**Kick-off: floor-mounted six-axis robot arm**

Machine builders and mid-sized factories ask us for a catalogue arm that loads machine tools and moves parts to a table behind it. We plan 1,000 a year at a middle price: cost matters, but not before reliability.

**Work**
- 10 kg payload; 1,420 mm reach from the base axis to the wrist centre.
- Load moments of 22, 22 and 9.8 N·m on the fourth, fifth and sixth axes.
- At least 300° of turn at the base, and 1,000 mm of reach behind it without turning the base.
- Each axis at full load: 170°/s or more on the first three, 350°/s on the next two, 500°/s on the last.
- Repeatability of ±0.1 mm at the tool flange.

**Site**
- Under 150 kg, so that a shop crane can place it. The base stands within 320 x 320 mm; moving parts may overhang.
- Oil mist and chips, 0 to 45 °C. Lubricant must stay inside.
- The arm holds its load with the power off and knows its position at restart.
- If control fails, the first three axes must stop mechanically, and a crash may cost only small, replaceable pieces.
- Any motor can be changed on site with hand tools.

**Interfaces**
- Floor: four M16 on a 250 mm square. Tool: ISO 9409-1-40-4-M6.
- Our existing cabinet: 200 V three-phase, with one cable connection at the base.
- A 5 bar air line and six tool signals, brought out at the elbow.

**Our shop**
We are a machining and gear-cutting firm. We can't grind tooth flanks after hardening, and we have no heat treatment for castings.

# The design

## What the joints must carry

I call the axes J1 to J6 from the floor up. The worst static case is the arm stretched level, with the load's centre 22 / 98.1 = 0.224 m beyond the wrist centre.

| Axis | Needed | Steady / peak from the drive | Motor speed at full joint speed |
|---|---|---|---|
| J1 | inertia, about 60 kg·m² (estimate) | 490 / 1,225 N·m | 3,650 rpm at 210°/s |
| J2 | 483 N·m (estimate) | 500 / 1,250 | 4,705 at 190°/s |
| J3 | 200 N·m at most | 218 / 612 | 4,760 at 210°/s |
| J4 | 22 N·m | 27 / 80 | 5,000 at 400°/s |
| J5 | 22 N·m, up to 29.3 with J6 loaded and the head's own weight | 29 / 75 | 5,000 at 353°/s |
| J6 | 9.8 N·m | 17 / 45 | 5,000 at 600°/s |

For J3 the load gives 98.1 × 0.894 = 88 N·m. An estimated 12.5 kg of forearm adds at most 82, and 15.5 kg of elbow about 30. At J1 the peak torque reaches full speed in about 0.18 s.

## Reaching behind without turning

Links of 600 mm and √(640² + 200²) = 670 mm, on a shoulder 150 mm forward, reach 1,420 mm in front and 1,120 mm behind.

I weighed two ways to drive the elbow:

| Option | For | Against |
|---|---|---|
| J3 motor low down, with a parallel link | takes about 7.3 kg off the elbow, 43 N·m at J2 | the link locks at dead points 180° apart |
| J3 motor and reducer at the elbow | 270° of travel | J2 carries them |

The forearm must fold down in front, pass straight at +73° and fold over behind, so the drive goes to the elbow. The forearm sits 200 mm above J3. Its hollow spindle thus clears the J3 motor, and wires can enter from behind.

## Cables through a turning base

J1 turns ±170°. A cable loop round the base at 170 mm radius would have to take up 500 mm each way, among chips. I use a hollow cycloidal reducer instead, with a pipe of 49 mm bore through it. The motor stands 105 mm beside the axis and drives a centre gear round the pipe, for 104:1 in all.

J2 and J3 use solid cycloidal reducers with the motor on the axis, at 148.6:1 and 136:1. The harness passes these joints in outside loops. The reducers' own angular-contact bearings carry the links.

Six M12 hold the J1 carrier by friction: 6 × 60 kN × 0.15 × 0.059 m = 3,190 N·m against 1,225.

## A wrist driven from inside the forearm

Motors behind the elbow would need nested shafts through the J4 spindle, whose 56 mm bore I want for wires. Two 40 mm motors in the forearm weigh about 1.5 kg and cost only some 6 N·m at J3.

An ordinary 3:1 bevel pair before the 5:1 spur train would give J5 just 0.48 × 15 × 0.72 = 5 N·m. A hypoid pair of 15:1 brings J4 to 75:1, and one of 17:1 brings J5 to 85:1. J6 has 40:6, 90:18 and 30:20, or 50:1.

The drive must then cross from the motors to the wrist axis. At 75 N·m a belt on the 90 mm wheel would pull 1,670 N. In the 9 mm of width available that is 185 N/mm, several times what a toothed belt bears. Spur gears with two idlers do it.

We can't grind flanks, so the teeth get backlash for the distortion of hardening. Eccentric bushes under the idlers set the wrist's spur meshes to about 0.05 mm after the quench. Each hypoid pinion has its own preloaded bearing pair and an Oldham coupling, so a motor comes off without disturbing the mesh.

The J4 spindle runs in two 85 x 110 x 13 angular-contact bearings, 77 mm apart. At rest, load and forearm put at most 126 N·m on them, or about 1.6 kN at the rear one.

## Stops that bend before the castings break

- **J1:** a lug meets a steel pin. Peak torque gives 9.9 kN, at most 61.5 mm above the socket, or 580 MPa in 22 mm of steel that yields at 750.
- **J2:** two rubber-sleeved pegs of 18 mm. 12.1 kN × 27.5 mm / 573 mm³ = 580 MPa.
- **J3:** an aluminium block meets polyurethane pads at about 11 MPa.

In a crash the J1 pin or J2 peg bends and is replaced. The peg is driven out from behind, but the J1 pin comes out only with the turret lifted off.

## Materials and processes at 1,000 a year

| Pieces | Material | Process | What it asks of the shape |
|---|---|---|---|
| Pedestal | cast iron | sand casting, milling | 14 mm walls; its weight loads no joint |
| Upper arm | ductile iron | sand casting, milling | 6 mm walls, three core holes |
| Turret, elbow, forearm, wrist castings | aluminium A356 | sand casting, milling | 1.2° draft, 2 mm stock on machined faces |
| Gears and toothed shafts | 16MnCr5 | turning, hobbing, carburising | ground seats, unground flanks |
| Stop pin, pegs | 42CrMo4 | turning from tempered bar | tough, so not hardened further |
| Tool flange, cable pipe | steel C45 | turning | blackened |
| Wrist nose, J3 stop | aluminium 6061-T6 | turning; milling | painted |
| Covers, guards, panel | steel DC01 | laser cutting, bending | 1.5, 3 and 4 mm sheet |
| Elbow rear cover | ABS | injection moulding | 3 mm wall, drafted dome |
| Cable bridges | acetal | milling | notch closes on the bundle |
| Gaskets | NBR | die cutting | 1 mm sheet |
| Idler pins, J4 preload ring; idler bushes | 42CrMo4; 100Cr6 | turning, grinding | ground seats |
| Spacers, sleeves | steel 11SMnPb30 | turning | faced to length |
| Pinion retainers | aluminium 7075-T6 | turning | left bare; grows with its housing |
| Bolt rings | steel S355 | laser cutting | 4 mm plate |

This volume doesn't repay dies for so many large castings. An aluminium upper arm would take some 30 N·m off J2, but with the same walls it would flex about 2.3 times as much. I accept the weight. The elbow stays as cast, so a solid block with haunches joins its gearbox to the J3 web. I estimate 40 MPa there at peak, and 55 in a fillet. The alloy yields at some 80 as cast, but its fatigue life is still to be worked out and tested.

Motors, reducers, hypoid and bevel sets, bearings, seals and connectors are bought.

## One harness, one connector

All electric lines from the cabinet end at one connector on the rear of the pedestal, and the air line enters near it. Four C cells beside it keep the encoders' turn counts. The harness rises through the J1 pipe, runs under a cover on the upper arm, and loops to the elbow, where the air union and signal socket sit. The wires for J5 and J6 go on through the J4 spindle. Clamps at both ends of each twisting length keep the strain off the plugs. Power, brake and encoder plugs don't fit each other's sockets.

## Building and servicing it

1. Bolt the J1 reducer and pipe to the pedestal; add centre gear, turret and motor.
2. Bolt both reducers into the upper arm, hang it on the turret, and insert the J2 motor.
3. Build the J4 gearbox on the bench, bolt it to the J3 reducer, and insert the J3 motor.
4. Build the wrist gearbox, slide the tube over its motors, and bolt the forearm to the spindle.
5. Thread the harness, wire the panel while it is off, then close clamps and covers.
6. Fill grease and oil, and set the zeros with a pin at J1 to J3 and a flat gauge at J4 and J5. J6 has no zero mark in the model yet, and needs one.

For a wrist motor, four long screws are undone through the forearm hatch, and the gearbox comes off with both motors.

## Against the brief

| Target | Verdict |
|---|---|
| 1,420 mm reach; 1,000 behind | met: 1,420 and 1,120 |
| 10 kg payload | to be tested: J2 is at an estimated 97% of its reducer's rating, and J3 at 92% of its motor's; the links must be weighed first |
| 22, 22, 9.8 N·m | J4 and J6 met; J5 met for its own 22, and to be tested for steady work with both moments at their limit: an estimated 29.4 against 29.3, which leaves no margin |
| 300° at the base | met: 340° |
| Speeds | to be tested: the gearing allows 190, 353 and 600°/s at least, one axis at a time, but at full load and 350°/s J4 and J5 need up to 190 W, and J5 250 W with J6 loaded too, from 150 W motors, for about a second; their torque curve must show 0.48 N·m at 4,960 rpm |
| ±0.1 mm | missed where the load on the gears of any of J1 to J5 reverses; otherwise to be tested |
| Under 150 kg | met: 130 kg |
| 320 mm square | met with the cable unplugged: 283 wide, and 294 from the connector's levers to the stop pin's screw; the plug isn't in the model, and must end within 67 mm of the panel, unless the buyer lets it overhang |
| Holds with power off | met: at J2 the brake gives 12 × 148.6 = 1,780 N·m against 483, and at J5, the tightest, 0.5 × 85 = 42.5 against 29.3 |
| Position at restart | met, by battery-backed encoders, while the cells last; their life must be worked out from the backup current |
| Mechanical stops | met at drive peak; crashes to be tested |
| Motor change | met, once the arm is propped and, for J4 to J6, the oil is drained |
| Floor and tool | met: four 18 mm holes on a 250 mm square; four M6 on a 40 mm circle |
| Cabinet | 200 V and one connector, as asked; its plug, amplifiers and 90 V brake supply must be checked against these motors |
| Air and signals | met: an 8 x 5 mm hose and six signal cores end at the elbow |
| Sealing, 0 to 45 °C | to be tested; the J4 bearings keep their grip only up to 65 °C, so the elbow's heat must be worked out |
| Middle price | not costed: castings and bought units must be priced before release |
| Reliability | not shown: the life of gears, bearings and reducers must be worked out for the buyer's yearly hours |

These weak spots stay open:

- **Play in the gears:** at J5, three meshes of 0.05 mm at 45 mm radius give 0.33 mm at the flange. J4 gives up to 0.10 / 62.5 × 100 = 0.16 mm with the wrist bent, and J1 (0.12 / 80 + 0.10 / 35) / 32.6 × 1,520 = 0.2 mm at full reach. Users must approach fine points with the gears loaded one way. Grinding our spur gears wouldn't cure this, as a cycloidal reducer's own play, commonly up to 1 arcminute, is another 0.44 mm at J1's full reach. ISO 9283 tests repeatability by approaching each point from one side only. The buyer must say whether ±0.1 mm is meant that way; if not, J1, J4 and J5 need gears sprung against play, and J1 to J3 tighter reducers. The catalogue must state the play.
- **J5 and J6 are coupled:** J6's load can add 9.8 × 20/30 = 6.5 N·m to J5, and the tilting head's own weight about 0.8, which makes 29.3. With J4's 15:1 hypoid pair, J5 would have only 26 for steady work. So it has a pair of 34:2, which gives 0.48 × 85 × 0.72 = 29.4 N·m and still 353°/s at 5,000 rpm. The higher ratio may cost some efficiency, and J5 needs at least 29.3 / (0.48 × 85) = 0.72, all that I assumed, so the pair's torque must be measured before release, and a stronger motor fitted if it falls short. The peak torque covers short moves; the amplifier holds it to 75 N·m to spare the teeth. When both turn in opposite senses at 350 and 500°/s, the J6 motor would need 6,100 rpm of its 5,000, so the controller must slow them, if the buyer allows it.
- **Wire twist at J4:** an estimated 1,130° per metre against 1,200 allowed. It needs a life test.

design.py (build123d, millimetres) builds the pieces and their assembly, and ends with product, the parts list, where each made piece names the folder of its shop programs. Its other words: bodies: what moves as one, the first standing still; joins: how the copies of a body hold; joints: a tree, each at 0 in the pose drawn; loops: pins that close a linkage; couples: gears, screws, belts and cables; order: each copy with the way it comes from, and how far; show: about six seconds of the product at work; stands: false if it is held, hung or bolted down; mounted: what a wall, door or bench holds; yearly: how many are made in a year; spec: the ratings, loads, sizes and flows of such a product; drives: what moves each axis; tools: tool points with their payload; harnesses: wires and cables with their ends, holds and runs, cut to length. Part 1 of 5:

FILE: design.py
"""Six-axis industrial robot arm with a solid wrist: 10 kg payload, 1420 mm reach."""

import functools
import math
from bisect import bisect
from collections import namedtuple
from itertools import accumulate
from types import SimpleNamespace as Sizes

from build123d import *


# ---------------------------------------------------------------- axes
# Each link has its own frame, with x forward, y to the left and z up when the upper arm is upright and the
# forearm level. The origins: floor (pedestal, turret), J2 (upper arm), J3 (elbow), wrist centre (all beyond).
SHOULDER_X, SHOULDER_Z = 150, 450
UPPER_ARM, ELBOW_RISE, FOREARM, FLANGE_X = 600, 200, 640, 100
POSE = {"J1": 0, "J2": -14, "J3": -11.5, "J4": 0, "J5": 0, "J6": 0}
TRAVEL = {"J1": (-170, 170), "J2": (-90, 160), "J3": (-90, 180), "J4": (-190, 190), "J5": (-140, 140), "J6": (-360, 360)}


def polar(radius, angle, centre=(0, 0)):
    return centre[0] + radius * math.cos(math.radians(angle)), centre[1] + radius * math.sin(math.radians(angle))


def evenly(count, first=0):
    return [first + 360 * k / count for k in range(count)]


def circle_of(diameter, angles, centre=(0, 0)):
    return [polar(diameter / 2, angle, centre) for angle in angles]


def in_threes(*spread):
    """Angles in three groups, which lie between the cranks of a reducer."""
    return [middle + step for middle in evenly(3, 60) for step in spread]


# ---------------------------------------------------------------- standards
PITCH = {3: 0.5, 4: 0.7, 5: 0.8, 6: 1, 8: 1.25, 10: 1.5, 12: 1.75}
FINE_PITCH = {10: 0.75, 12: 1, 14: 1, 16: 1.5, 28: 1}  # lock nuts, fittings, sight glasses and retainers
CLEARANCE = {3: 3.4, 4: 4.5, 5: 5.5, 6: 6.6, 8: 9, 10: 11, 12: 13.5, 16: 18}
CAP_HEAD = {3: (5.5, 2.5), 4: (7, 3), 5: (8.5, 4), 6: (10, 5), 8: (13, 6), 10: (16, 8), 12: (18, 10)}  # ISO 4762: head, key
BUTTON_HEAD = {4: (7.6, 2.5), 5: (9.5, 3), 6: (10.5, 4), 8: (14, 5)}  # ISO 7380
LOCK_NUT = {5: (8, 4.7, 7.5, 6.2), 6: (10, 5.2, 9.4, 7)}  # ISO 7040: flats, hexagon's height, collar, whole height
Key = namedtuple("Key", "width length sunk")  # DIN 6885 A
LARGE_KEY, MIDDLE_KEY, SMALL_KEY, FLANGE_KEY = Key(6, 32, 3.5), Key(5, 20, 3), Key(4, 22, 2.5), Key(6, 22, 3.5)
# A pilot or a round dowel (ISO 2338) locates a piece, and a diamond pin clocks it. The pin's head bears on two lands only, so its hole may lie
# nearer or farther by d x play / (2 x land): 0.075 on the small pins, and 0.125 at J1, where the pilot's play adds 0.05.
Dowel = namedtuple("Dowel", "d length sunk land", defaults=[None])
DOWEL = {"Dowel": Dowel(4, 12, 7), "Diamond pin": Dowel(4, 12, 7, 0.8), "J1 dowel": Dowel(10, 24, 13, 2)}
DIAMOND_PLAY = 0.03
Ring = namedtuple("Ring", "bore outside width")
BEARING = {"6001": Ring(12, 28, 8), "6004": Ring(20, 42, 12), "6907": Ring(35, 55, 10), "6813": Ring(65, 85, 10),
           "71817": Ring(85, 110, 13), "3001": Ring(12, 28, 12), "7000": Ring(10, 26, 8)}
STOCK_BEARINGS = ("6001", "6004")
NEEDLE_CAGE, THRUST_WASHER, SNAP_RING = Ring(20, 24, 8), Ring(20.1, 35, 1), Ring(82, 90, 2)
LIP_SEAL = {50: Ring(50, 62, 7), 55: Ring(55, 70, 7), 85: Ring(85, 110, 7), 90: Ring(90, 110, 7)}  # DIN 3760
END_WASHER = {15: Ring(5.3, 15, 1.2), 25: Ring(6.4, 25, 2)}
HARD_WASHER, TOOTHED_WASHER = Ring(13, 20, 2), Ring(4.3, 8, 0.5)  # ISO 7092 M12, DIN 6798 A M4
SEALING_WASHER = {5: Ring(5.7, 9, 1), 8: Ring(8.7, 13, 1)}  # bonded seals, under plugs only
# Shims are picked at assembly, in steps of 0.01, to set preload and tooth contact; drawn at their middle size
SHIM = {"12x1": Ring(12.1, 17, 1), "20x2": Ring(20.1, 26, 2), "22x0.5": Ring(22, 27.9, 0.5), "21x0.5": Ring(21, 25.9, 0.5),
        "76x0.5": Ring(76, 84.9, 0.5), "85x0.5": Ring(85.1, 92, 0.5)}
COVER_SHIM = SHIM["22x0.5"].width
WEAR_SLEEVE, SUN_WASHER = Ring(54.95, 55.5, 10), Ring(65.1, 71, 1)
CORD, CORD_ROOM, CORD_DEPTH = 2, 5.6, 1.6  # O-rings lie in a step at the mouth of a pilot bore, or in a groove in its floor
# Covers that carry bearings or pins, and both ends of the forearm tube, are bolted metal to metal on anaerobic flange sealant.
GASKET, GASKET_GAP = 1, 0.8  # under the covers that carry nothing: free and squeezed
DRAFT, STOCK, LEAD = 1.2, 2, 0.5
EDGE_BREAK = 0.3  # on the rims of the castings' milled faces, where a hand meets them; drawn sharp
SLIP, TIGHT = 0.04, 0.01  # play of a pilot, grip of a bearing seat
CARRIER_O_RING, PIPE_O_RING, WRIST_MOTOR_O_RING, PORT_O_RING, BOLT_O_RING = {"J1": 140, "J2": 110, "J3": 80}, 51, 33, 8, 14
SHAFT_FIT = {size: ring.bore + TIGHT * (2.5 if size == "6813" else 1) for size, ring in BEARING.items()}  # k5 to m5
# The outer rings that go in unseen slide (H6). The J4 rings keep their grip in aluminium up to 65 C.
OUTER_GRIP = {"6001": -TIGHT, "3001": -TIGHT, "7000": -TIGHT, "6813": -TIGHT, "6004": 2 * TIGHT, "6907": 2 * TIGHT, "71817": 5 * TIGHT}
HOUSING_FIT = {size: round(ring.outside - OUTER_GRIP[size], 2) for size, ring in BEARING.items()}
# Mastering: at zero, a setting pin passes through two holes in line at J1 to J3, and a flat gauge lies in two notches at J4 and J5.
ZERO_PIN, ZERO_NOTCH = 6, 6
ZERO_AT = {"J1": (-78, -94), "J2": (65, 58), "J3": (57, -42), "J5": 22}

# ---------------------------------------------------------------- gears
# thinned: what the hob takes off a tooth's thickness. The shop can't grind flanks, so the spur gears get the backlash
# of teeth that run as quenched, and their bores and journals are ground true to the teeth
#   J1 and J4, on fixed centres: 0.12 and 0.10. J4 would close at 0.14 radial; growth, out-of-round and centre error take 0.12 at most.
#   Input gears on the reducers' crank gears: 0.10 at J1, 0.12 at J2, where two pilots have 0.1 of play each, and 0.08 at J3.
#   J5 and J6: 0.05 a mesh, which the eccentrics set again after the quench. That is 11 arcmin at J5, or 0.33 mm at the flange when its load reverses.
Gear = namedtuple("Gear", "module teeth shift thinned", defaults=[0, 0.03])
J1_PINION, J1_WHEEL = (Gear(1.25, teeth, 0, 0.06) for teeth in (40, 128))
J4_PINION, J4_WHEEL = (Gear(1, teeth, 0, 0.05) for teeth in (25, 125))
WRIST_PINION, IDLER, WRIST_WHEEL = (Gear(1, teeth, 0, 0.025) for teeth in (18, 58, 90))
BEVEL_PINION, BEVEL_WHEEL = (Gear(1.5, teeth, 0, 0.005) for teeth in (20, 30))  # lapped as a pair after hardening
BEVEL_FACE = 8
SPLINE = Sizes(teeth=13, module=0.8, pitch=11.1, shaft=(10.24, 11.84), hub=(10.4, 12))  # DIN 5480 12 x 0.8, centred on its flanks: 70 MPa at peak
# Along the pinion from the wheel's centre: head, motor flange. Along the wheel from the pinion: hub.
# At 80 N m on the joint a pinion takes 1490 N of thrust and 10 N m of bending: 120 MPa in its toothed head, 430 at the roots.
# J5's finer teeth have about 510 at the roots at its peak of 75 N m.
HYPOID = Sizes(wheel=42, face=7, offset=8.5, pinion=10, addendum=0.6, dedendum=0.8, ease=0.06, head=(11, 21), run_out=1.4, motor=92, hub=(7, 30))
HypoidPair = namedtuple("HypoidPair", "starts teeth lead hand")  # hand: 1 for a right-handed pinion
HYPOID_PAIR = {"J4": HypoidPair(2, 30, 4.5, 1), "J5": HypoidPair(2, 34, 3.85, 1), "J6": HypoidPair(6, 40, 13.5, -1)}
# Along the pinion from the motor's flange: its tail, its two bearings, and the start of the retainer that clamps them.
PINION = Sizes(tail=25, bearings=(37, 55), collar=14, way=22, retainer=3.5)
PINION_COLLAR = PINION.bearings[1] + BEARING["7000"].width
PINION_NUT = Ring(10, 18, 4)  # DIN 981 KM 0
RETAINER = Sizes(thread=28, threaded=12, nose=25.8, bore=21)
COUPLING = Sizes(outside=19, hub=8, tongue=4, high=2.5, play=0.2)  # Oldham


def centres(a, b):
    return a.module * (a.teeth + b.teeth) / 2


def tip(gear):
    return gear.module * (gear.teeth + 2 + 2 * gear.shift)


# ---------------------------------------------------------------- cycloidal reducers: z runs from the carrier's face
J1_REDUCER = Sizes(pilot=150, body=182, flange=222, flange_z=(9, 54), length=63, journal=148, race=172, bore=55,
                   pins=52, pin_circle=164, pin=5, throw=1.2, disc_z=21, disc=9, cam=28, post=22, posts=circle_of(118, in_threes(-18, 18)),
                   sun=Gear(1.25, 56, 0, 0.07), spur=Gear(1.25, 34),
                   case_bolt=12, case_bolts=circle_of(204, (27, 147, 177, 207, 267, 327)), case_dowel=polar(102, 87), port=polar(61, 140),
                   carrier_bolt=12, carrier_bolts=circle_of(118, in_threes(-18, 18)), dowel=polar(59, 20))
J2_REDUCER = Sizes(pilot=118, body=130, flange=165, flange_z=(15, 35), length=60, journal=104, race=122, bore=22,
                   pins=40, pin_circle=115, pin=4, throw=1, disc_z=19.5, disc=9.5, cam=26, post=20, posts=circle_of(72, in_threes(0)),
                   sun=Gear(1, 14, 0.3, 0.09), spur=Gear(1, 52, -0.3), dowel=(47, 0),
                   case_bolt=6, case_bolts=circle_of(147, evenly(16, 11.25)),
                   carrier_bolt=10, carrier_bolts=circle_of(80, in_threes(-26, 0, 26)))
J3_REDUCER = Sizes(pilot=94, body=108, flange=133, flange_z=(14, 30), length=54, journal=84, race=100, bore=17,
                   pins=40, pin_circle=92, pin=3.5, throw=0.8, disc_z=19, disc=7, cam=20, post=16, posts=circle_of(58, in_threes(0)),
                   sun=Gear(0.8, 15, 0.3, 0.05), spur=Gear(0.8, 51, -0.3), dowel=(34, 8),
                   case_bolt=5, case_bolts=circle_of(123, evenly(12, 15)),
                   carrier_bolt=8, carrier_bolts=circle_of(60, in_threes(-28, 0, 28)))
SPUR_WIDTH = 8

# ---------------------------------------------------------------- servo motors: z runs from the flange along the shaft
ENCODER_PLUG = ("Encoder plug", 180)  # a plug, and the angle at which its cable leaves
J1_MOTOR = Sizes(side=130, corner=37, length=161, flange=12, spigot=110, lip=6, bolt=8, bolts=circle_of(145, evenly(4, 45)),
                 shaft=19, reach=55, key=LARGE_KEY, end_bolt=6, journal=25, race=52, rotor=64, stator=116, brake=30, wall=14, sockets=(134, 24),
                 plugs={"power": ("Power plug", 90), "brake": ("Brake plug", 180), "encoder": ENCODER_PLUG})
J2_MOTOR = Sizes(**{**vars(J1_MOTOR), "length": 122, "end_bolt": 5, "sockets": (46, 92),
                    "plugs": {"power": ("Power plug", 205), "brake": ("Brake plug", 205), "encoder": ENCODER_PLUG}})
J3_MOTOR = Sizes(side=90, corner=27, length=126, flange=9, spigot=80, lip=5, bolt=6, bolts=circle_of(100, evenly(4, 45)),
                 shaft=14, reach=32, key=MIDDLE_KEY, end_bolt=4, journal=17, race=35, rotor=42, stator=78, brake=26, wall=10, sockets=(100,),
                 plugs={"power": ("J3 power plug", 180), "encoder": ENCODER_PLUG})
WRIST_MOTOR = Sizes(side=40, corner=12, length=90, flange=5, spigot=30, lip=2.5, bolt=3, bolts=circle_of(46, evenly(4, 45)),
                    shaft=8, reach=18, key=None, end_bolt=None, journal=9, race=20, rotor=19, stator=35, brake=18, wall=6, sockets=(78,))
ENCODER = Sizes(base=88, notch=33, foot=9, side=76, corner=22, high=31, socket=(44, 20), bolts=circle_of(82.5, evenly(4, 45)))
SMALL_ENCODER, STUB, STUB_LENGTH = 18, 6, 7
CODE_DISC = {"Encoder": 54, "Wrist encoder": 30}
SOCKET_HIGH = 14
# Each duty has a plug of its own, which goes into no other socket: the large ones differ in shell and in the angles of their keys.
PLUG = {"Power plug": Sizes(d=34, rise=37, run=58, keys=(0, 180)), "J3 power plug": Sizes(d=22, rise=21, run=32, keys=(0, 150)),
        "Brake plug": Sizes(d=20, rise=21, run=32, keys=(0, 120)), "Encoder plug": Sizes(d=18, rise=21, run=32, keys=(0, 75))}
# A wrist power plug is too thick for an encoder's socket, and the post in a power socket keeps an encoder's plug out.
WRIST_PLUG = Sizes(d=12, rise=8, run=18, spigot={"power": 9, "encoder": 7}, post=3)

# ---------------------------------------------------------------- pedestal
FOOT, FOOT_THICK, FOOT_WAIST, FOOT_BOLTS = 283, 16, 11, [(x, y) for x in (-125, 125) for y in (-125, 125)]
PEDESTAL_TOP, PEDESTAL_WALL, PEDESTAL_CEILING = 214, 14, 186
CONE_X, CONE_RADIUS, CONE_SLOPE = 30, 127, 0.105
J1_CARRIER_Z = PEDESTAL_TOP - 3
PANEL_X, PANEL_THICK, PLATE, SHEET = -96, 4, 3, 1.5
PANEL_FACE, PANEL_SEAT = PANEL_X - PANEL_THICK, PANEL_X + GASKET_GAP
BASE_EARTH, BASE_EARTH_X, ARM_EARTH, EARTH_LUG = (17, 172), -78, (24, 300), 0.8  # bare machined faces
J1_OUTLET_AT = (J1_REDUCER.port[1], 195)
PANEL_BOLTS = [(side * y, z) for side in (-1, 1) for y, z in ((108, 54), (90, 124), (80, 194))]
PANEL_WINDOW = [(-82, 50, 8), (76, 50, 8), (76, 182, 8), (-76, 182, 8), (-82, 160, 8)]
CONNECTOR_AT, BATTERY_AT, AIR_INLET_AT = (-50, 126), (42, 88), (42, 160)
CONNECTOR_BOLTS = [(y, z) for y in (-16, 16) for z in (-51.5, 51.5)]  # heavy-duty housing, size 16 B
BATTERY_BOLTS = [(0, -34), (0, 34)]
BRACKET_BOLTS = [(-23, 102), (-23, 150)]
BASE_CLAMP = (-48, *CONNECTOR_AT)
# The lug under the turret meets the stop pin at 170.5 degrees, 52 to 62 above its socket. The drive's peak torque gives 580 MPa at most,
# against a yield of 750. In a crash the pin takes up the 520 J of the stretched arm and the rotor in 22 degrees of bend, and is then replaced.
# It bends above its thicker shank; the iron round the socket then has 150 MPa at most, against a strength of 250.
J1_STOP = Sizes(radius=124, pin=22, shank=25, floor=124, screw=160, face=149, half=35, lug=11.5)
PIPE = Sizes(outside=55, bore=49, flange=84, thick=5, top=340, groove=(222, 225), bolts=circle_of(72, evenly(4, 45)))

# ---------------------------------------------------------------- turret
TURRET_Z = J1_CARRIER_Z + J1_REDUCER.flange_z[1]
TURRET_RIM, TURRET_DECK = 278, 337
J1_MOTOR_AT, J1_MOTOR_Z = (0, centres(J1_PINION, J1_WHEEL)), 358
J1_GEAR_Z, J1_BEARING_Z = (301, 313), 316
J1_BOLT_Z = 300
J2_AT = (SHOULDER_X, SHOULDER_Z)
J2_MOTOR_Y, J2_BOLT_Y, J2_CARRIER_Y = 30, -16, -37
SHOULDER = [(157, 283, 12), (230, 388, 20), (230, 506, 14), (205, 531, 14), (95, 531, 14), (69, 506, 14), (68, 338, 12), (40, 322, 0), (60, 283, 0)]
J2_BUMPERS, J2_BUMPER_Y = circle_of(206, (212, 256), J2_AT), -25
# A bumper is a rubber sleeve on a socketed peg, and one serves each end of travel; the arm's lug overlaps the peg by 19. The drive's peak torque
# gives 580 MPa, against a yield of 750. In a crash the peg takes up the 350 J of the arm and the rotor in 27 degrees of bend, and is then
# driven out and replaced. Its thick shank bears on the casting with 160 MPa at most.
BUMPER = Sizes(outside=32, high=42, peg=18, peg_high=37, root=2, shank=34, sunk=48, boss=50)  # peg
LIFTING_LUGS = [(-53, 292), (53, 292)]
J1_GREASE = {"+Y": (170, (0, 311)), "-Y": (-131, (20, 289))}  # inlet and vent; the outlet is under the reducer, in the pedestal
J2_INLET_AT, J2_INLET_Z = (176, 4), 535  # the outlets are beyond the reducer, in the upper arm
GUARD_Y, GUARD_BOLTS = -38, [(-12, -56), (22, -56)]
SHOULDER_BOSS_AT = (181, 376)  # for the user's cable clamp
TURRET_CLAMP_Z, DECK_CLAMP = 368, (-48, -78)

# ---------------------------------------------------------------- upper arm: z, half width, outer face, inner face
ARM_ROWS = [(0, 82, -133, -69), (40, 82, -133, -69), (70, 82, -135, -69), (100, 77, -146, -71), (150, 65, -169, -97),
            (188, 57, -184, -118), (212, 55, -187, -122), (463, 55, -187, -122), (495, 58, -187, -118),
            (525, 63, -187, -103), (545, 67, -183, -101), (570, 68.5, -174, -101), (592, 69, -170, -101), (600, 69, -170, -101)]
ARM_WALL, ARM_CORE_HOLES = 6, (160, 299, 440)
J3_CARRIER_Y = -74
ARM_J2_Y, ARM_J3_Y = J2_CARRIER_Y - J2_REDUCER.flange_z[1], J3_CARRIER_Y - J3_REDUCER.flange_z[1]
ARM_FACE, ARM_CLAMPS = -185, (212, 518)
ARM_COVER = Sizes(half=34, low=196, high=548, slant=20, tail=76, holes=(250, 472), tail_holes=(10, 40, 56))  # the holes take the user's ties
ARM_HUB_Y = -130.5
ARM_GREASE = {ARM_HUB_Y + 0.5: [(-40, 0), (40, 0)], -168: [(0, UPPER_ARM)]}
J2_LUG_Y = -43
# The J3 lug is a kidney with a post in its middle. A polyurethane block lies against each flank of the post, and meets the stop at the kidney's end.
# The drive's peak torque gives 11 MPa on it; the 90 J of the loaded forearm and the rotor squeeze it by 45%, with about 16 kN.
J3_LUG = Sizes(inner=73, outer=105, middle=256.5, spread=25.5, root=-128, bed=-101, top=-79)
BUFFER = Sizes(long=25, wide=J3_LUG.outer - J3_LUG.inner, high=J3_LUG.top - J3_LUG.bed)

# ---------------------------------------------------------------- elbow
J3_MOTOR_Y, J3_BOLT_Y, WEB_Y = -34, -54, -75
WEB_BOSSES = Sizes(top=[(-30, -56), (20, -56)], side=[(-36, 66), (12, 66)])  # for the user's equipment
J3_STOP = Sizes(middle=31.5, spread=17.5, bolt_spread=10.5, inner=71, outer=107, high=32, seat=23, sunk=8)
J4_AT = (0, ELBOW_RISE)
J4_SHAFT_ANGLE = -42
J4_SHAFT_AT = polar(centres(J4_PINION, J4_WHEEL), J4_SHAFT_ANGLE, J4_AT)
J4_MOTOR_AT, J4_MOTOR_Z = (98, J4_SHAFT_AT[0] - HYPOID.offset), J4_SHAFT_AT[1] - HYPOID.motor
CASING_REAR, CASING_FRONT, COVER_FRONT, COVER_NOSE = 74, 160, 170, 185
J4_BEARINGS_X, J4_SHAFT_BEARINGS_X, J4_GEAR_X = (85, 162), (80, 160), (146, 158)
J4_BAY_X, J4_WHEEL_FLOOR = 103, J4_MOTOR_AT[0] + 3.5  # the gear bays end in front of the rear bearing's shoulder
CASING_CROWN = [(80, 196, 8), (80, 238, 14), (35, 282, 14), (0, 283, 0), (-35, 282, 14), (-80, 238, 14), (-80, 165, 14)]
CASING_LOBE = [(104, 96, 10), (120, 108, 10), (120, 162, 14)]
FRONT_COVER = [(-34, 96, 14), *CASING_LOBE, *CASING_CROWN]
FRONT_BOLTS = [(-31, 274), (31, 274), (71, 234), (-71, 234), (-71, 168), (-45, 132), (-22, 105), (53, 105), (110, 114), (110, 157)]
FRONT_DOWELS, J4_OIL_PLUG = [(-73, 200), (86, 176)], (84, 133)
J4_FILLER_AT, J4_FILLER_Z = (108, 0), 284
REAR_BOLTS = [(-58, 240), (58, 240), (-56, 160), (58, 172), (-35, 116), (35, 116)]
SIGHT_GLASS_AT, SIDE_PAD_Y = (123, 225), 83
ELBOW_CLAMP = (88, -62, 128)
USER_Y, USER_SOCKET_AT, AIR_OUTLET_AT = 90, (135, 83), (145, 68)
USER_SHANK, HOSE = 19, 8  # both fittings stand 12 inside the wall
APRON = Sizes(top=(159, 54), bottom=(121, -52), left=74, side_bolts=[(114, 40), (112, 12)], top_bolts=[(82, 85), (112, 85)])
SPINDLE = Sizes(rear=75, front=189, bore=56, bolts=circle_of(70, evenly(8, 22.5)), bolt_x=82, ring_bolts=circle_of(70, evenly(8)), ring_bolt_x=79.2)
SPINDLE_CLAMP_Z = 122

# ---------------------------------------------------------------- forearm and wrist
IDLERS_X = (-centres(WRIST_WHEEL, IDLER), -centres(WRIST_WHEEL, IDLER) - centres(IDLER, IDLER))
# Each idler runs on an eccentric bush of its own, which is turned to set the backlash and locked with retaining compound.
# The second bush wedges its idler between both mates; the first shares the play out between its two meshes.
ECCENTRIC, IDLER_SETTING = 0.5, {"J5": (90, 150), "J6": (270, 210)}
IDLER_PINS = [(x - polar(ECCENTRIC, angle)[0], 0) for x, angle in zip(IDLERS_X, IDLER_SETTING["J5"])]
IDLER_AT = {axis: [polar(ECCENTRIC, angle, pin) for angle, pin in zip(angles, IDLER_PINS)] for axis, angles in IDLER_SETTING.items()}
CROSS_ANGLE = {"J5": 130, "J6": 230}
CROSS_AT = {axis: polar(centres(IDLER, WRIST_PINION), angle, IDLER_AT[axis][1]) for axis, angle in CROSS_ANGLE.items()}
CROSS_X, CROSS_Z = CROSS_AT["J5"]
WRIST_MOTOR_AT = {"J5": (0, CROSS_Z - HYPOID.offset), "J6": (0, HYPOID.offset - CROSS_Z)}
WRIST_REAR = CROSS_X - HYPOID.motor
# The wrist gearbox comes off with its motors: its four long screws lie in ribs of the tube and are undone through the hatch.
TUBE = Sizes(outside=100, bore=91, rear=COVER_NOSE + 1 - FOREARM, bolts=[(y, z) for y in (-27.5, 27.5) for z in (-24, 24)], bolt_x=WRIST_REAR - 58,
             dowels=[(-38, 0), (38, 0)], front_flange=10, window=(21.5, 42.5))
HATCH = Sizes(x=(-428, -302), half=35, y=52, bolts=[(x, z) for x in (-421, -309) for z in (-27, 27)])
TUBE_CLAMP = (-394, 2)
# x, half height, right side, left side, and how full the section is on each side
WRIST_ROWS = [(-252, 50, -50, 50, 2, 2), (-244, 50, -54, 50, 2, 2), (-226, 50, -88, 50, 2.8, 2.3), (-204, 53, -105, 49, 5, 3.4),
              (-176, 58, -108, 48, 10, 5), (-140, 58, -108, 48, 10, 5), (70, 58, -108, 48, 10, 5)]
PRONG_FRONT, PRONG_Y, SIDE_JOINT_Y, SIDE_COVER_Y, FAR_JOINT_Y, FAR_COVER_X = 54, -44, -83, -98, 31, -196
THROAT = [(-140, 70, 0), (-103, 8, 25), (-86, PRONG_Y + STOCK, 8), (90, PRONG_Y + STOCK, 0), (90, 70, 0)]
SIDE_BOLTS = [(-207, 0), *((x, side * z) for side in (-1, 1) for x, z in ((-168, 45), (-98, 47), (-35, 47), (39, 37)))]
FAR_BOLTS = [(x, side * z) for side in (-1, 1) for x, z in ((-188, 36), (-128, 44))]
FAR_DOWELS = [(-190, 0), (-125, 22)]
OIL_PLUGS, WRIST_GLASS_AT = [(0, 0), (-152, 25), (-152, -25)], (-142, 0)
# The plugs open into the spur gears' bay. Oil and air pass from there to the hypoids by two ways, and to the bevels through the hollow spring pins.
OIL_WAYS, OIL_WAY, BEVEL_OIL_WAY = [(-122, z) for z in (-33, 33)], 8, 3.5
GEAR_FLOOR, GEAR_PLANE = 68, {"J5": (70, 79), "J6": (80, 89)}  # measured to the right of the wrist centre
CROSS_BEARING, QUILL_BEARINGS, IDLER_SUNK, IDLER_PIN_END = 51, (30, 67), 18, 94
ROLLER_RING = Sizes(bore=35, split=66, outside=95, width=15, at=54,
                    inner_bolts=circle_of(45, (45, 90, 135, 225, 270, 315)), pins=circle_of(45, (0, 180)),
                    outer_bolts=circle_of(83, evenly(8, 22.5)))  # crossed-roller ring
SPRING_PIN = Ring(2.5, CLEARANCE[4], 30)  # ISO 8752, through gear, inner ring and tilting housing
TILT_HALF, TILT_RADIUS, TILT_FRONT = 42, 45, 42
NOSE = Sizes(side=86, thick=10, pilot=62, front=86, bearings=(40, 67), bolts=[(y, z) for y in (-34, 34) for z in (-34, 34)])
TOOL_FACE = Sizes(outside=50, pilot=25, deep=6, bolts=circle_of(40, evenly(4, 45)), dowel=(0, 20))  # ISO 9409-1-40-4-M6

# ---------------------------------------------------------------- harness clamps
# Each clamp closes on less than its bundle, whose wires then fill 75 to 85% of it, so that twist and pull end there and spare the plugs.
BRIDGE = Sizes(bundle=20, notch=15, deep=19, half=33, wide=16, high=27, bolts=(-26, 26))
TRUNK_CLAMP = Sizes(bundle=22, half=32, wide=24, centre=38, high=58, bolt=6, bolts=(-24, 24))
PANEL_CLAMP = Sizes(**{**vars(TRUNK_CLAMP), "bundle": 20})  # the air hose passes beside this one
WRIST_CLAMP = Sizes(bundle=6, half=17, wide=12, centre=14, high=24, bolt=4, bolts=(-10.5, 10.5))
GROMMET_BORE = 7


# ================================================================ sketches and features
# A "way" such as "-Y" is the side that a face looks to. Across X the sketch runs in (y, z), across Y in (x, z).
ACROSS = {"X": Plane.YZ, "Y": Plane.XZ, "Z": Plane.XY}


def toward(way):
    return Vector(*((axis == way[-1]) * (-1 if way[0] == "-" else 1) for axis in "XYZ"))


def across(way, level):
    plane = ACROSS[way[-1]]
    return Plane(toward(way[-1]) * level, plane.x_dir, plane.z_dir)


def frame(way, level, at=(0, 0), spin=0):
    """A place on the face at that level, with its z axis along the way."""
    plane = across(way, level)
    return Plane(plane.from_local_coords(at), plane.x_dir, toward(way)).location * Rot(0, 0, spin)


def outline(corners):
    """A face through corners (u, v) or (u, v, radius)."""
    points, arcs = [Vector(c[0], c[1]) for c in corners], []
    for k, corner in enumerate(corners):
        here = points[k]
        back, on = (points[k - 1] - here).normalized(), (points[(k + 1) % len(points)] - here).normalized()
        radius, half = corner[2] if len(corner) > 2 else 0, math.radians(back.get_angle(on)) / 2
        if radius:
            leg = radius / math.tan(half)
            arcs.append((here + back * leg, here + (back + on).normalized() * (radius / math.sin(half) - radius), here + on * leg))
        else:
            arcs.append((here,))
    edges = []
    for arc, following in zip(arcs, arcs[1:] + arcs[:1]):
        if len(arc) == 3:
            edges.append(Edge.make_three_point_arc(*arc))
        if (following[0] - arc[-1]).length > 1e-6:
            edges.append(Edge.make_line(arc[-1], following[0]))
    face = Face(Wire(edges))
    return face if face.normal_at().Z > 0 else outline(corners[::-1])


def oblong(u0, u1, v0, v1, radius=0):
    return outline([(u0, v0, radius), (u1, v0, radius), (u1, v1, radius), (u0, v1, radius)])


def square(side, radius=0):
    return oblong(-side / 2, side / 2, -side / 2, side / 2, radius)


def octagon(side, corner, radius=2):
    a, b = side / 2, side / 2 - corner
    return outline([(u, v, radius) for u, v in ((a, -b), (a, b), (b, a), (-b, a), (-a, b), (-a, -b), (-b, -a), (b, -a))])


def hexagon(flats):
    return outline(circle_of(flats / math.cos(math.radians(30)), evenly(6)))


def disc(diameter, at=(0, 0)):
    return Face(Wire.make_circle(diameter / 2, Plane((*at, 0))))


def annulus(outside, inside, at=(0, 0)):
    return Face(disc(outside, at).outer_wire(), [disc(inside, at).outer_wire()])


def prism(axis, face, start, end, draft=0, edge=0):
    """The face drawn out along an axis, with draft, and with the edge at its far end rounded."""
    placed, way = across(axis, start) * face, toward(axis) * (end - start)
    placed = placed if placed.normal_at().dot(way) > 0 else -placed
    solid = Solid.extrude(placed, way)
    if draft:
        sides = [f for f in solid.faces() if abs(f.normal_at().dot(toward(axis))) < 0.5]
        solid = solid.draft(sides, Plane(placed.center(), z_dir=way), draft)
    if edge:
        solid = solid.fillet(edge, solid.faces().sort_by(Axis((0, 0, 0), way))[-1].edges())
    return solid


def pad(axis, face, start, end, draft=0, edge=0, mode=Mode.ADD):
    faces = face if isinstance(face, list) else [face]
    add([prism(axis, f, start, end, draft, edge) for f in faces], mode=mode)


def pocket(axis, face, start, end, draft=0, edge=0):
    pad(axis, face, start, end, draft, edge, Mode.SUBTRACT)


def spun(corners):
    """A solid about z through corners (diameter, z) or (diameter, z, radius)."""
    return Solid.revolve(Plane.XZ * outline([(c[0] / 2, *c[1:]) for c in corners]), 360, Axis.Z)


def blend(part, radius):
    """Fillets the seam that the last feature made."""
    fillet(part.edges(Select.NEW), radius)


def evened(rows, count):
    """Rows at even steps, on curves that pass through the given ones and never overshoot them."""
    rates = [[(v - u) / (b[0] - a[0]) for u, v in zip(a, b)] for a, b in zip(rows, rows[1:])]
    slopes = [rates[0], *([2 * p * q / (p + q) if p * q > 0 else 0 for p, q in zip(a, b)] for a, b in zip(rates, rates[1:])), rates[-1]]
    out = []
    for i in range(count):
        s = rows[0][0] + i * (rows[-1][0] - rows[0][0]) / (count - 1)
        k = min(bisect([row[0] for row in rows], s), len(rows) - 1) - 1
        h = rows[k + 1][0] - rows[k][0]
        t = (s - rows[k][0]) / h
        out.append([(1 + 2 * t) * (1 - t) ** 2 * a + t * (1 - t) ** 2 * h * p + t * t * (3 - 2 * t) * b + t * t * (t - 1) * h * q
                    for a, b, p, q in zip(rows[k], rows[k + 1], slopes[k], slopes[k + 1])])
    return out


# Machined features, each between two levels: a flat or pocket, round seats, and drilled, flat-bottomed, tapped or reamed holes.
# A threaded hole is too large for a drill: its core is milled, then tapped.
Flat = namedtuple("Flat", "name way top floor face")
Seat = namedtuple("Seat", "name way top floor d points fit lead", defaults=[False, LEAD])
Holes = namedtuple("Holes", "name way top floor d points kind pitch", defaults=["drilled", None])


def tapped(name, way, top, floor, d, points, pitches=PITCH):
    return Holes(name, way, top, floor, d, points, "tapped", pitches[d])


def pilot_bore(d):
    """Bores over 100 are circle-milled, not bored, and get more play."""
    return d + 0.06 if d > 100 else d


def pilot(name, way, face, floor, d, at):
    """A pilot bore with the step for its O-ring."""
    step = face + math.copysign(CORD_DEPTH, floor - face)
    return [Seat(f"{name} O-ring", way, face, step, d + CORD_ROOM, [at]), Seat(f"{name} pilot", way, step, floor, pilot_bore(d), [at], True)]


def carrier_pilot(name, way, face, floor, d, at):
    """A pilot bore with the groove for its O-ring in the floor."""
    bore = CARRIER_O_RING[name]
    return [Seat(f"{name} carrier pilot", way, face, floor, pilot_bore(d), [at], True),
            Flat(f"{name} carrier O-ring", way, floor, floor + math.copysign(CORD_DEPTH, floor - face), annulus(bore + CORD_ROOM, bore, at))]


def dowel_holes(name, way, face, points, pin=DOWEL["J1 dowel"]):
    return Holes(name, way, face, face - pin.sunk * sum(toward(way)), pin.d, points, "reamed")


def zero_notch(way, top, floor, start, end, middle=0):
    return Flat("zero notch", way, top, floor, oblong(start, end, middle - ZERO_NOTCH / 2, middle + ZERO_NOTCH / 2, 2.5))


def drilling(holes):
    """The drill of a set of holes, and how deep its full diameter goes."""
    depth = abs(holes.top - holes.floor)
    if holes.pitch:
        return round(holes.d - holes.pitch, 2), depth + 2 * holes.pitch
    return (holes.d - 0.2, depth + 1) if holes.kind == "reamed" else (holes.d, depth)


def machine(features):
    cutters = []
    for cut in features:
        if isinstance(cut, Flat):
            cutters.append(prism(cut.way[-1], cut.face, cut.top, cut.floor))
            continue
        depth = abs(cut.top - cut.floor)
        if isinstance(cut, Seat):
            mouth = [(cut.d + 2 * cut.lead, 0), (cut.d, -cut.lead)] if cut.fit else [(cut.d, 0)]
            tool = spun([(0, 0), *mouth, (cut.d, -depth), (0, -depth)])
        else:
            drill, deep = drilling(cut)
            wall = [(cut.d, -depth), (drill, -depth)] if drill < cut.d else []
            tool = spun([(0, 0), (cut.d, 0), *wall, (drill, -deep), (0, -deep - (cut.kind not in ("flat", "threaded")) * drill / 2 * math.tan(math.radians(20)))])
        cutters += [frame(cut.way, cut.top, at) * tool for at in cut.points]
    if cutters:
        add(cutters, mode=Mode.SUBTRACT)


# A turned piece: steps (diameter, from, to) outside and inside, its teeth (gear, from, to), keyways and other features.
# root: the radius in its shoulders. thread: the diameter that carries a fine thread.
Turned = namedtuple("Turned", "outside inside teeth keyway features root thread", defaults=[(), (), None, (), 0, None])
Keyway = namedtuple("Keyway", "key bore start end")


def stepped(steps, side):
    """Corners (diameter, z) along steps, with a chamfer on each edge that stands out. side: 1 outside, -1 inside."""
    corners = []
    for k, (d, start, end) in enumerate(steps):
        before, after = (steps[i][0] if 0 <= i < len(steps) else d - 9 * side for i in (k - 1, k + 1))
        if d < 6:
            corners += [(d, start), (d, end)]
            continue
        edge = LEAD if d >= 20 and end - start > 1 else 0.3
        first = [(d - 2 * edge * side, start), (d, start + edge)] if (d - before) * side > 3 * edge else [(d, start)]
        last = [(d, end - edge), (d - 2 * edge * side, end)] if (d - after) * side > 3 * edge else [(d, end)]
        corners += first + last
    return corners


def in_shoulder(corners, k):
    """Whether an outside corner lies where a diameter meets the face of a larger one."""
    return any(z == corners[k][1] and d > corners[k][0] for d, z in corners[max(k - 1, 0):k + 2])


def involute(gear):
    """One flank from root to tip, as (radius, angle from the tooth's middle)."""
    pressure, pitch = math.radians(20), gear.module * gear.teeth / 2
    base, top = pitch * math.cos(pressure), tip(gear) / 2
    root = top - 2.25 * gear.module
    thick = gear.module * (math.pi / 2 + 2 * gear.shift * math.tan(pressure)) - gear.thinned

    def half(radius):
        roll = math.acos(min(base / radius, 1))
        return math.degrees(thick / 2 / pitch + math.tan(pressure) - pressure - math.tan(roll) + roll)

    start = base if base > root + 0.05 else root
    return [(r, half(r)) for r in ([root] if start > root else []) + [start, (start + top) / 2, top]]


def toothed(gear):
    flank, edges = involute(gear), []
    for middle in evenly(gear.teeth):
        up, down = [polar(r, middle - a) for r, a in flank], [polar(r, middle + a) for r, a in flank]
        for side in (up, down):
            edges += [Edge.make_three_point_arc(*side[-3:]), *([Edge.make_line(*side[:2])] if len(side) > 3 else [])]
        edges += [Edge.make_line(up[-1], down[-1]), Edge.make_line(down[0], polar(flank[0][0], middle + 360 / gear.teeth - flank[0][1]))]
    return Face(Wire(edges))


def splined(root, top):
    """The corners of a spline. Its involute flanks are drawn straight"""
    def corner(d, side):
        return Vector(d / 2, side * (math.pi * SPLINE.module / 4 - (d - SPLINE.pitch) / 2 * math.tan(math.radians(30))))

    return [tuple(corner(d, side).rotate(Axis.Z, angle))[:2] for angle in evenly(SPLINE.teeth) for d, side in ((root, -1), (top, -1), (top, 1), (root, 1))]


def keyway_top(keyway):
    return keyway.bore / 2 + keyway.key.width - keyway.key.sunk + 0.3


def broach(keyway):
    pocket("Z", oblong(0, keyway_top(keyway), -keyway.key.width / 2, keyway.key.width / 2), keyway.start, keyway.end)


def key_outline(key, middle=0):
    return oblong(-key.width / 2, key.width / 2, middle - key.length / 2, middle + key.length / 2, key.width / 2)


def key_seat(key, shaft, middle):
    return Flat("key seat", "+X", shaft / 2 + 0.2, shaft / 2 - key.sunk, key_outline(key, middle))


def turned(piece):
    inside = piece.inside or [(0, piece.outside[0][1], piece.outside[-1][2])]
    outside = stepped(piece.outside, 1)
    with BuildPart() as part:
        add(spun([(*corner, piece.root * in_shoulder(outside, k)) for k, corner in enumerate(outside)] + stepped(inside, -1)[::-1]))
        for gear, start, end in piece.teeth:
            pocket("Z", Face(disc(tip(gear) + 1).outer_wire(), [toothed(gear).outer_wire()]), start, end)
        if piece.keyway:
            broach(piece.keyway)
        machine(piece.features)
    return part.part


# Sheet metal: a wall with holes and flanges. A flange's own wall runs in u along the bend and in v away from it.
Wall = namedtuple("Wall", "face holes flanges", defaults=[(), ()])
Flange = namedtuple("Flange", "start end angle wall")


def bend_line(flange):
    run = Vector(flange.end) - Vector(flange.start)
    return Plane(flange.start, run, (0, 0, 1)).location, run.length


def fold(wall, thick, place):
    """Adds a wall and its flanges, bent with an inside radius of one thickness."""
    extrude(place * Face(wall.face.outer_wire(), [hole.outer_wire() for hole in wall.holes]), thick, Plane(place).z_dir)
    for flange in wall.flanges:
        edge, length = bend_line(flange)
        pivot = 2 * thick if flange.angle > 0 else -thick
        axis = Axis((0, 0, pivot), (flange.angle, 0, 0))
        add(place * edge * Solid.revolve(Plane.XZ * oblong(0, length, 0, thick), abs(flange.angle), axis))
        fold(flange.wall, thick, place * edge * Pos(0, 0, pivot) * Rot(flange.angle, 0, 0) * Pos(0, 0, -pivot))


def folded(wall, thick, features=()):
    with BuildPart() as part:
        fold(wall, thick, Location())
        machine(features)
    return part.part


def shifted(points, by):
    return [(u + by[0], v + by[1]) for u, v in points]


def clear_holes(screw, points):
    return [disc(CLEARANCE[screw], at) for at in points]


def casting(body, room, features):
    with BuildPart() as part:
        add(body)
        if room:
            add(room, mode=Mode.SUBTRACT)
        machine(features)
    return part.part


# ================================================================ pedestal
def pedestal_section(z, inset=0):
    """Flat at the rear and at the sides, and a cone in front."""
    half, rear = CONE_RADIUS - CONE_SLOPE * z - inset, -102 + 0.02 * z + inset
    front = CONE_X + half
    return across("Z", z) * outline([(rear, -half, 20 - inset), (front, -half, half), (front, half, half), (rear, half, 20 - inset)])


@functools.cache
def pedestal_body():
    with BuildPart() as part:
        loft([pedestal_section(0), pedestal_section(PEDESTAL_TOP - 4)])
        fillet(part.edges().group_by(Axis.Z)[-1], 5)
        reach, top = FOOT / 2 + 30, FOOT_THICK + 1.5
        pad("Y", outline([(-reach, -STOCK), (reach, -STOCK), (reach, top), (62, top, 20), (36, FOOT_WAIST, 20), (-48, FOOT_WAIST, 12), (-64, top, 12), (-reach, top)]),
            -reach, reach)  # the foot, with a waist between its pads
        blend(part, 6)
        pad("Z", disc(J1_REDUCER.body - 2), PEDESTAL_CEILING, PEDESTAL_TOP + STOCK, DRAFT)
        # The bosses of the lowest panel screws run down to the foot
        pad("Z", [oblong(-101, -76, y - 13, y + 13, 6) for y, _ in PANEL_BOLTS[::3]], FOOT_THICK, 68, DRAFT, 4)
        pad("Z", square(FOOT, 18), -STOCK, PEDESTAL_TOP + 9, 1, mode=Mode.INTERSECT)
        boss = oblong(72, J1_STOP.face + 2, -J1_STOP.half, J1_STOP.half, 12)  # of the J1 stop: it stands out of the flat as a lip
        loft([across("Z", 90) * oblong(72, J1_STOP.face - 10, 8 - J1_STOP.half, J1_STOP.half - 8, 12), across("Z", J1_STOP.screw - 10) * boss])
        pad("Z", boss, J1_STOP.screw - 10, PEDESTAL_TOP + STOCK, DRAFT)
    return part.part


@functools.cache
def pedestal_room():
    with BuildPart() as part:
        loft([pedestal_section(-12, PEDESTAL_WALL), pedestal_section(PEDESTAL_CEILING, PEDESTAL_WALL)])
        fillet(part.edges().group_by(Axis.Z)[-1], 8)
        pocket("Z", oblong(FOOT / 2 - PEDESTAL_WALL - 1, FOOT, -99, 99), -20, PEDESTAL_TOP)
        pad("Z", disc(PIPE.flange + 6), PEDESTAL_CEILING - 9, PEDESTAL_TOP + 12)
        pad("X", outline(PANEL_WINDOW), PANEL_X - 16, -70)
        pocket("Z", oblong(97, FOOT, -28, 28, 8), J1_STOP.floor - 16, PEDESTAL_TOP)  # boss of the J1 stop
        pocket("X", Pos(BASE_EARTH) * oblong(-9, 9, -9, 30, 6), BASE_EARTH_X - STOCK, BASE_EARTH_X + 15)  # earth boss
    return part.part


PEDESTAL_CUTS = [
    Flat("foot", "-Z", -STOCK, 0, square(FOOT + 70, 42)),
    Flat("relief between the feet", "-Z", 0, 4, oblong(-50, 45, -190, 190, 42)),
    Holes("floor bolts", "-Z", 0, FOOT_THICK + 2, CLEARANCE[16], FOOT_BOLTS),
    Flat("top", "+Z", PEDESTAL_TOP + STOCK, PEDESTAL_TOP, oblong(-120, 175, -120, 120, 42)),
    *carrier_pilot("J1", "+Z", PEDESTAL_TOP, J1_CARRIER_Z, J1_REDUCER.pilot, (0, 0)),
    Seat("floor washers", "+Z", FOOT_THICK + 4, FOOT_THICK, 36, FOOT_BOLTS),
    tapped("J1 carrier", "+Z", J1_CARRIER_Z, PEDESTAL_CEILING - 4, 12, J1_REDUCER.carrier_bolts),
    Seat("J1 bolt O-rings", "+Z", J1_CARRIER_Z, J1_CARRIER_Z - CORD_DEPTH, BOLT_O_RING + 2 * CORD, J1_REDUCER.carrier_bolts),
    dowel_holes("J1 carrier dowel", "+Z", J1_CARRIER_Z, [J1_REDUCER.dowel]),
    Holes("stop pin", "+Z", PEDESTAL_TOP, J1_STOP.floor, J1_STOP.shank, [(J1_STOP.radius, 0)], "reamed"),
    Seat("grease port O-ring", "+Z", J1_CARRIER_Z, J1_CARRIER_Z - CORD_DEPTH, PORT_O_RING + 2 * CORD, [J1_REDUCER.port]),
    Holes("grease port", "+Z", J1_CARRIER_Z, J1_OUTLET_AT[1] - 3.5, 6, [J1_REDUCER.port]),
    Holes("zero pin", "+Z", PEDESTAL_TOP - 3, PEDESTAL_TOP - 13, ZERO_PIN, [ZERO_AT["J1"]], "reamed"),
    Flat("panel face", "-X", PANEL_X - 7, PANEL_SEAT, oblong(-190, 190, 26, 250, 42)),
    tapped("panel", "-X", PANEL_SEAT, PANEL_SEAT + 13, 5, PANEL_BOLTS),
    tapped("grease plug", "-X", PANEL_SEAT, PANEL_SEAT + 13, 8, [J1_OUTLET_AT]),
    Holes("grease way", "-X", PANEL_SEAT, J1_REDUCER.port[0], 5, [J1_OUTLET_AT]),
    Flat("earth face", "-X", BASE_EARTH_X - STOCK - 1, BASE_EARTH_X, Pos(BASE_EARTH) * oblong(-18, 18, -18, 8, 7)),
    tapped("earth screw", "-X", BASE_EARTH_X, BASE_EARTH_X + 10, 4, [BASE_EARTH]),
    Holes("stop screw head", "+X", J1_STOP.face + 2, J1_STOP.face, 12, [(0, J1_STOP.screw)], "flat"),
    Holes("stop screw", "+X", J1_STOP.face, J1_STOP.radius + 8, CLEARANCE[6], [(0, J1_STOP.screw)]),
]


def make_pedestal():
    return casting(pedestal_body(), pedestal_room(), PEDESTAL_CUTS)


# ================================================================ turret
@functools.cache
def turret_body():
    with BuildPart() as part:
        add(spun([(0, TURRET_Z - STOCK), (224, TURRET_Z - STOCK), (224, TURRET_RIM, 3), (270, TURRET_RIM, 2), (270, 298, 8), (240, 324, 8), (0, 332)]))
        add([prism("Y", outline(SHOULDER), 0, side, DRAFT, 7) for side in (J2_MOTOR_Y - 1, -35)])
        blend(part, 4)
        pad("Y", Pos(J2_AT) * square(J2_MOTOR.side + 6, 12), 10, J2_MOTOR_Y + STOCK, DRAFT)
        pad("Y", disc(152, J2_AT), -10, J2_CARRIER_Y - 4 - STOCK, DRAFT)
        pad("Y", Pos(SHOULDER_BOSS_AT) * square(26, 5), 10, J2_MOTOR_Y + STOCK, DRAFT)
        half = BUMPER.boss / 2
        ear = Pos(J2_BUMPERS[0]) * outline([(half, -2.4 * half, 0), (-half, -half / 2, half - 4), (-half, half / 2, half - 4), (half, 2.4 * half, 0)])
        for side in (J2_CARRIER_Y, J2_MOTOR_Y - 3):
            pad("Y", [ear, disc(BUMPER.boss, J2_BUMPERS[1])], 0, side, DRAFT)  # bosses of the bumpers
        for side in (-1, 1):
            loft([across("Y", side * 20) * outline([(100, 285, 3), (154, 285, 5), (180, 322, 5), (100, 322, 3)]),
                  across("Y", side * 92) * outline([(70, 288, 3), (86, 288, 5), (88, 304, 5), (70, 304, 3)])])  # gusset
            pad("Y", [oblong(x - 17, x + 17, TURRET_RIM + 1, 310, 6) for x, _ in LIFTING_LUGS], side * 70, side * 134, DRAFT, 2)
            pad("Y", oblong(J2_INLET_AT[0] - 26, J2_INLET_AT[0] + 26, 520, J2_INLET_Z + STOCK + 0.5, 3), 0, side * 20, DRAFT)
        pad("Y", oblong(-69, 67, 316, J1_MOTOR_Z + 5, 8), 38, 174, DRAFT, 6)  # J1 motor seat
        add(frame("+Z", 0, J1_MOTOR_AT) * spun([(0, 280), (90, 280, 6), (126, 322), (0, 322)]))
        pad("Y", disc(28, J1_GREASE["+Y"][1]), 130, J1_GREASE["+Y"][0] + STOCK, DRAFT)
        pad("Y", oblong(-86, 44, 310, TURRET_DECK + 4, 4), 0, -90, DRAFT, 3)  # deck for the guard and the clamp
        pad("Y", oblong(-46, 44, 310, TURRET_DECK + 4, 4), 0, 44, DRAFT)
        pad("Z", oblong(-141, -100, -18, 18, 9), TURRET_RIM - 1, 320, edge=3)
        pad("Z", oblong(-139, -100, -J1_STOP.lug, J1_STOP.lug, 2), TURRET_Z + 1, TURRET_RIM)  # stop lug
    return part.part


@functools.cache
def turret_room():
    with BuildPart() as part:
        add(spun([(0, 250), (172, 250), (172, J1_BEARING_Z, 2), (62, J1_BEARING_Z), (62, 352), (0, 352)]))
        add(frame("+Z", 0, J1_MOTOR_AT) * spun([(0, 288), (76, 288, 3), (76, 316, 6), (104, 336, 6), (104, 375), (0, 375)]))
        pad("Y", disc(103, J2_AT), J2_MOTOR_Y + 12, J2_BOLT_Y + STOCK, edge=3)
    return part.part


TURRET_CUTS = [
    Seat("J1 case face", "-Z", TURRET_Z - STOCK - 1, TURRET_Z, 236, [(0, 0)]),
    *pilot("J1 case", "-Z", TURRET_Z, TURRET_Z + 11, J1_REDUCER.body, (0, 0)),
    Seat("centre gear bearing", "-Z", J1_BEARING_Z, J1_BEARING_Z + 10 + COVER_SHIM, HOUSING_FIT["6813"], [(0, 0)], True),

    Seat("bearing relief", "-Z", J1_BEARING_Z + 10 + COVER_SHIM, J1_BEARING_Z + 11, 78, [(0, 0)]),
    Holes("J1 zero pin", "-Z", TURRET_RIM - 1, 330, ZERO_PIN, [ZERO_AT["J1"]], "reamed"),
    Holes("J1 case bolts", "-Z", TURRET_Z, J1_BOLT_Z + 1, CLEARANCE[J1_REDUCER.case_bolt], J1_REDUCER.case_bolts),
    dowel_holes("J1 case dowel", "-Z", TURRET_Z, [J1_REDUCER.case_dowel]),
    Flat("J1 motor face", "+Z", J1_MOTOR_Z + 6, J1_MOTOR_Z, outline([(-76, 37.5, 5.5), (67.5, 37.5, 11), (67.5, 182, 5.5), (-76, 182, 5.5)])),
    *pilot("J1 motor", "+Z", J1_MOTOR_Z, J1_MOTOR_Z - 7, J1_MOTOR.spigot, J1_MOTOR_AT),
    tapped("J1 motor", "+Z", J1_MOTOR_Z, J1_MOTOR_Z - 17, 8, shifted(J1_MOTOR.bolts, J1_MOTOR_AT)),
    Flat("deck", "+Z", TURRET_DECK + 5, TURRET_DECK, oblong(-100, 37, -104, 37.5, 11)),
    Seat("pipe seal", "+Z", TURRET_DECK, TURRET_DECK - 7, LIP_SEAL[55].outside, [(0, 0)], True),
    Holes("J1 bolt heads", "+Z", TURRET_DECK + 5, J1_BOLT_Z, 21, J1_REDUCER.case_bolts, "flat"),
    Flat("shoulder pad", "+Z", J2_INLET_Z + STOCK + 0.5, J2_INLET_Z, Pos(J2_INLET_AT[0], 0) * oblong(-36, 36, -30, 30, 11)),
    tapped("J2 grease plug", "+Z", J2_INLET_Z, J2_INLET_Z - 13, 8, [J2_INLET_AT]),
    Holes("J2 grease way", "+Z", J2_INLET_Z, J2_INLET_Z - 45, 6, [J2_INLET_AT]),
    tapped("guard", "+Z", TURRET_DECK, TURRET_DECK - 12, 6, GUARD_BOLTS),
    tapped("clamp", "+Z", TURRET_DECK, TURRET_DECK - 11, 5, shifted([(x, 0) for x in BRIDGE.bolts], DECK_CLAMP)),
    Flat("J2 motor face", "+Y", J2_MOTOR_Y + STOCK, J2_MOTOR_Y, Pos(J2_AT) * oblong(-70, 70, -92, 70, 11)),
    tapped("shoulder boss", "+Y", J2_MOTOR_Y, J2_MOTOR_Y - 14, 8, [SHOULDER_BOSS_AT]),
    *pilot("J2 motor", "+Y", J2_MOTOR_Y, J2_MOTOR_Y - 7, J2_MOTOR.spigot, J2_AT),
    Seat("J2 bolt heads", "+Y", J2_BOLT_Y + 5, J2_BOLT_Y, 99, [J2_AT]),
    Seat("J2 input gear way", "+Y", J2_BOLT_Y, J2_CARRIER_Y - 1, 40, [J2_AT]),
    tapped("J2 motor", "+Y", J2_MOTOR_Y, J2_MOTOR_Y - 17, 8, shifted(J2_MOTOR.bolts, J2_AT)),
    Seat("J2 carrier face", "-Y", J2_CARRIER_Y - 4 - STOCK, J2_CARRIER_Y - 4, 156, [J2_AT]),
    *carrier_pilot("J2", "-Y", J2_CARRIER_Y - 4, J2_CARRIER_Y, J2_REDUCER.pilot, J2_AT),
    Holes("J2 carrier bolts", "-Y", J2_CARRIER_Y, J2_BOLT_Y + 3, CLEARANCE[10], shifted(J2_REDUCER.carrier_bolts, J2_AT)),
    Seat("bumper seats", "-Y", J2_CARRIER_Y, J2_BUMPER_Y, BUMPER.shank + 2, J2_BUMPERS),
    Seat("bumper pegs", "-Y", J2_BUMPER_Y, J2_BUMPER_Y + BUMPER.sunk, BUMPER.shank, J2_BUMPERS, True),
    Holes("ways for a drift", "-Y", J2_BUMPER_Y + BUMPER.sunk, J2_MOTOR_Y, 9, J2_BUMPERS),
    Holes("J2 carrier dowel", "-Y", J2_CARRIER_Y, J2_CARRIER_Y + 7, 4, shifted([J2_REDUCER.dowel], J2_AT), "reamed"),
    Holes("J2 zero pin", "-Y", -36, -23, ZERO_PIN, shifted([ZERO_AT["J2"]], J2_AT), "reamed"),
    *(cut for way, side in (("+Y", 1), ("-Y", -1)) for level, at in [J1_GREASE[way]] for cut in (
        Seat("eyebolt seats", way, side * 135, side * 132, 22, LIFTING_LUGS),
        tapped("eyebolts", way, side * 132, side * 114, 10, LIFTING_LUGS),
        Seat("grease plug seat", way, level + side * 5, level, 18, [at]),
        tapped("grease plug", way, level, level - side * 13, 8, [at]),
        Holes("grease way", way, level, level - side * 52, 6, [at]))),
]


def make_turret():
    return casting(turret_body(), turret_room(), TURRET_CUTS)


# ================================================================ upper arm
ARM_CLAMP_BOLTS = [(x, z) for z in ARM_CLAMPS for x in BRIDGE.bolts]


def arm_corners(half, outer, inner, wall=0):
    """One half of the arm's section: both faces fall away from the parting in the middle."""
    half, outer, inner = half - wall, outer + wall, inner - wall
    fall = half * math.tan(math.radians(DRAFT))
    return [(0, outer, 0), (half, outer + fall, 21 - wall), (half, inner - fall, 6), (0, inner, 0)]


def arm_loft(rows, wall=0):
    wires = []
    for z, *sizes in rows:
        right = arm_corners(*sizes, wall)
        wires.append(across("Z", z) * outline(right + [(-x, y, r) for x, y, r in right[2:0:-1]]).outer_wire())
    return Solid.make_loft(wires)


def kidney(inner, outer, middle, spread, centre=(0, 0), corner=7):
    """The outline of a stop lug, which lies about a joint."""
    ends, bulge = (middle - spread, middle + spread), 1 / math.cos(math.radians(spread))
    return outline([(*polar(inner, ends[0], centre), corner), (*polar(outer, ends[0], centre), corner), (*polar(outer * bulge, middle, centre), outer * 0.8),
                    (*polar(outer, ends[1], centre), corner), (*polar(inner, ends[1], centre), corner), (*polar(inner * bulge, middle, centre), inner * 0.7)])


def buffer_place(side):
    """In the arm's side view: the middle of a buffer block, with x outward from J3."""
    return Pos(0, UPPER_ARM) * Rot(0, 0, J3_LUG.middle + side * J3_LUG.spread) * Pos((J3_LUG.inner + J3_LUG.outer) / 2, -side * BUFFER.long / 2)


@functools.cache
def upper_arm_body():
    with BuildPart() as part:
        add(arm_loft(evened(ARM_ROWS, 61)))
        for (z, *sizes), turn in ((ARM_ROWS[0], 1), (ARM_ROWS[-1], -1)):
            revolve(across("Z", z) * outline(arm_corners(*sizes)), Axis((0, 0, z), (0, turn, 0)), 180)
        pad("Y", kidney(91, 122, 90, 21, (0, 0)), -100, J2_LUG_Y, DRAFT, 3)
        for spread, top in ((J3_LUG.spread + 1, J3_LUG.bed + STOCK), (J3_LUG.spread / 2 + 2, J3_LUG.top)):
            pad("Y", kidney(J3_LUG.inner - 1, J3_LUG.outer + 4, J3_LUG.middle, spread, (0, UPPER_ARM), 5), J3_LUG.root, top, DRAFT, 1.5)
    return part.part


@functools.cache
def upper_arm_room():
    with BuildPart() as part:
        add(arm_loft(evened(ARM_ROWS, 41)[6:-5], ARM_WALL))
        pocket("Y", [disc(12, at) for at in (*ARM_CLAMP_BOLTS, ARM_EARTH)], ARM_FACE, ARM_FACE + 8)  # screw bosses
        pad("Y", [disc(44, (0, z)) for z in ARM_CORE_HOLES], -140, -70)
        pad("Y", disc(J2_REDUCER.body - 6), -55, -122, edge=8)
        pad("Y", disc(J3_REDUCER.body - 6, (0, UPPER_ARM)), -88, -159, edge=8)
    return part.part
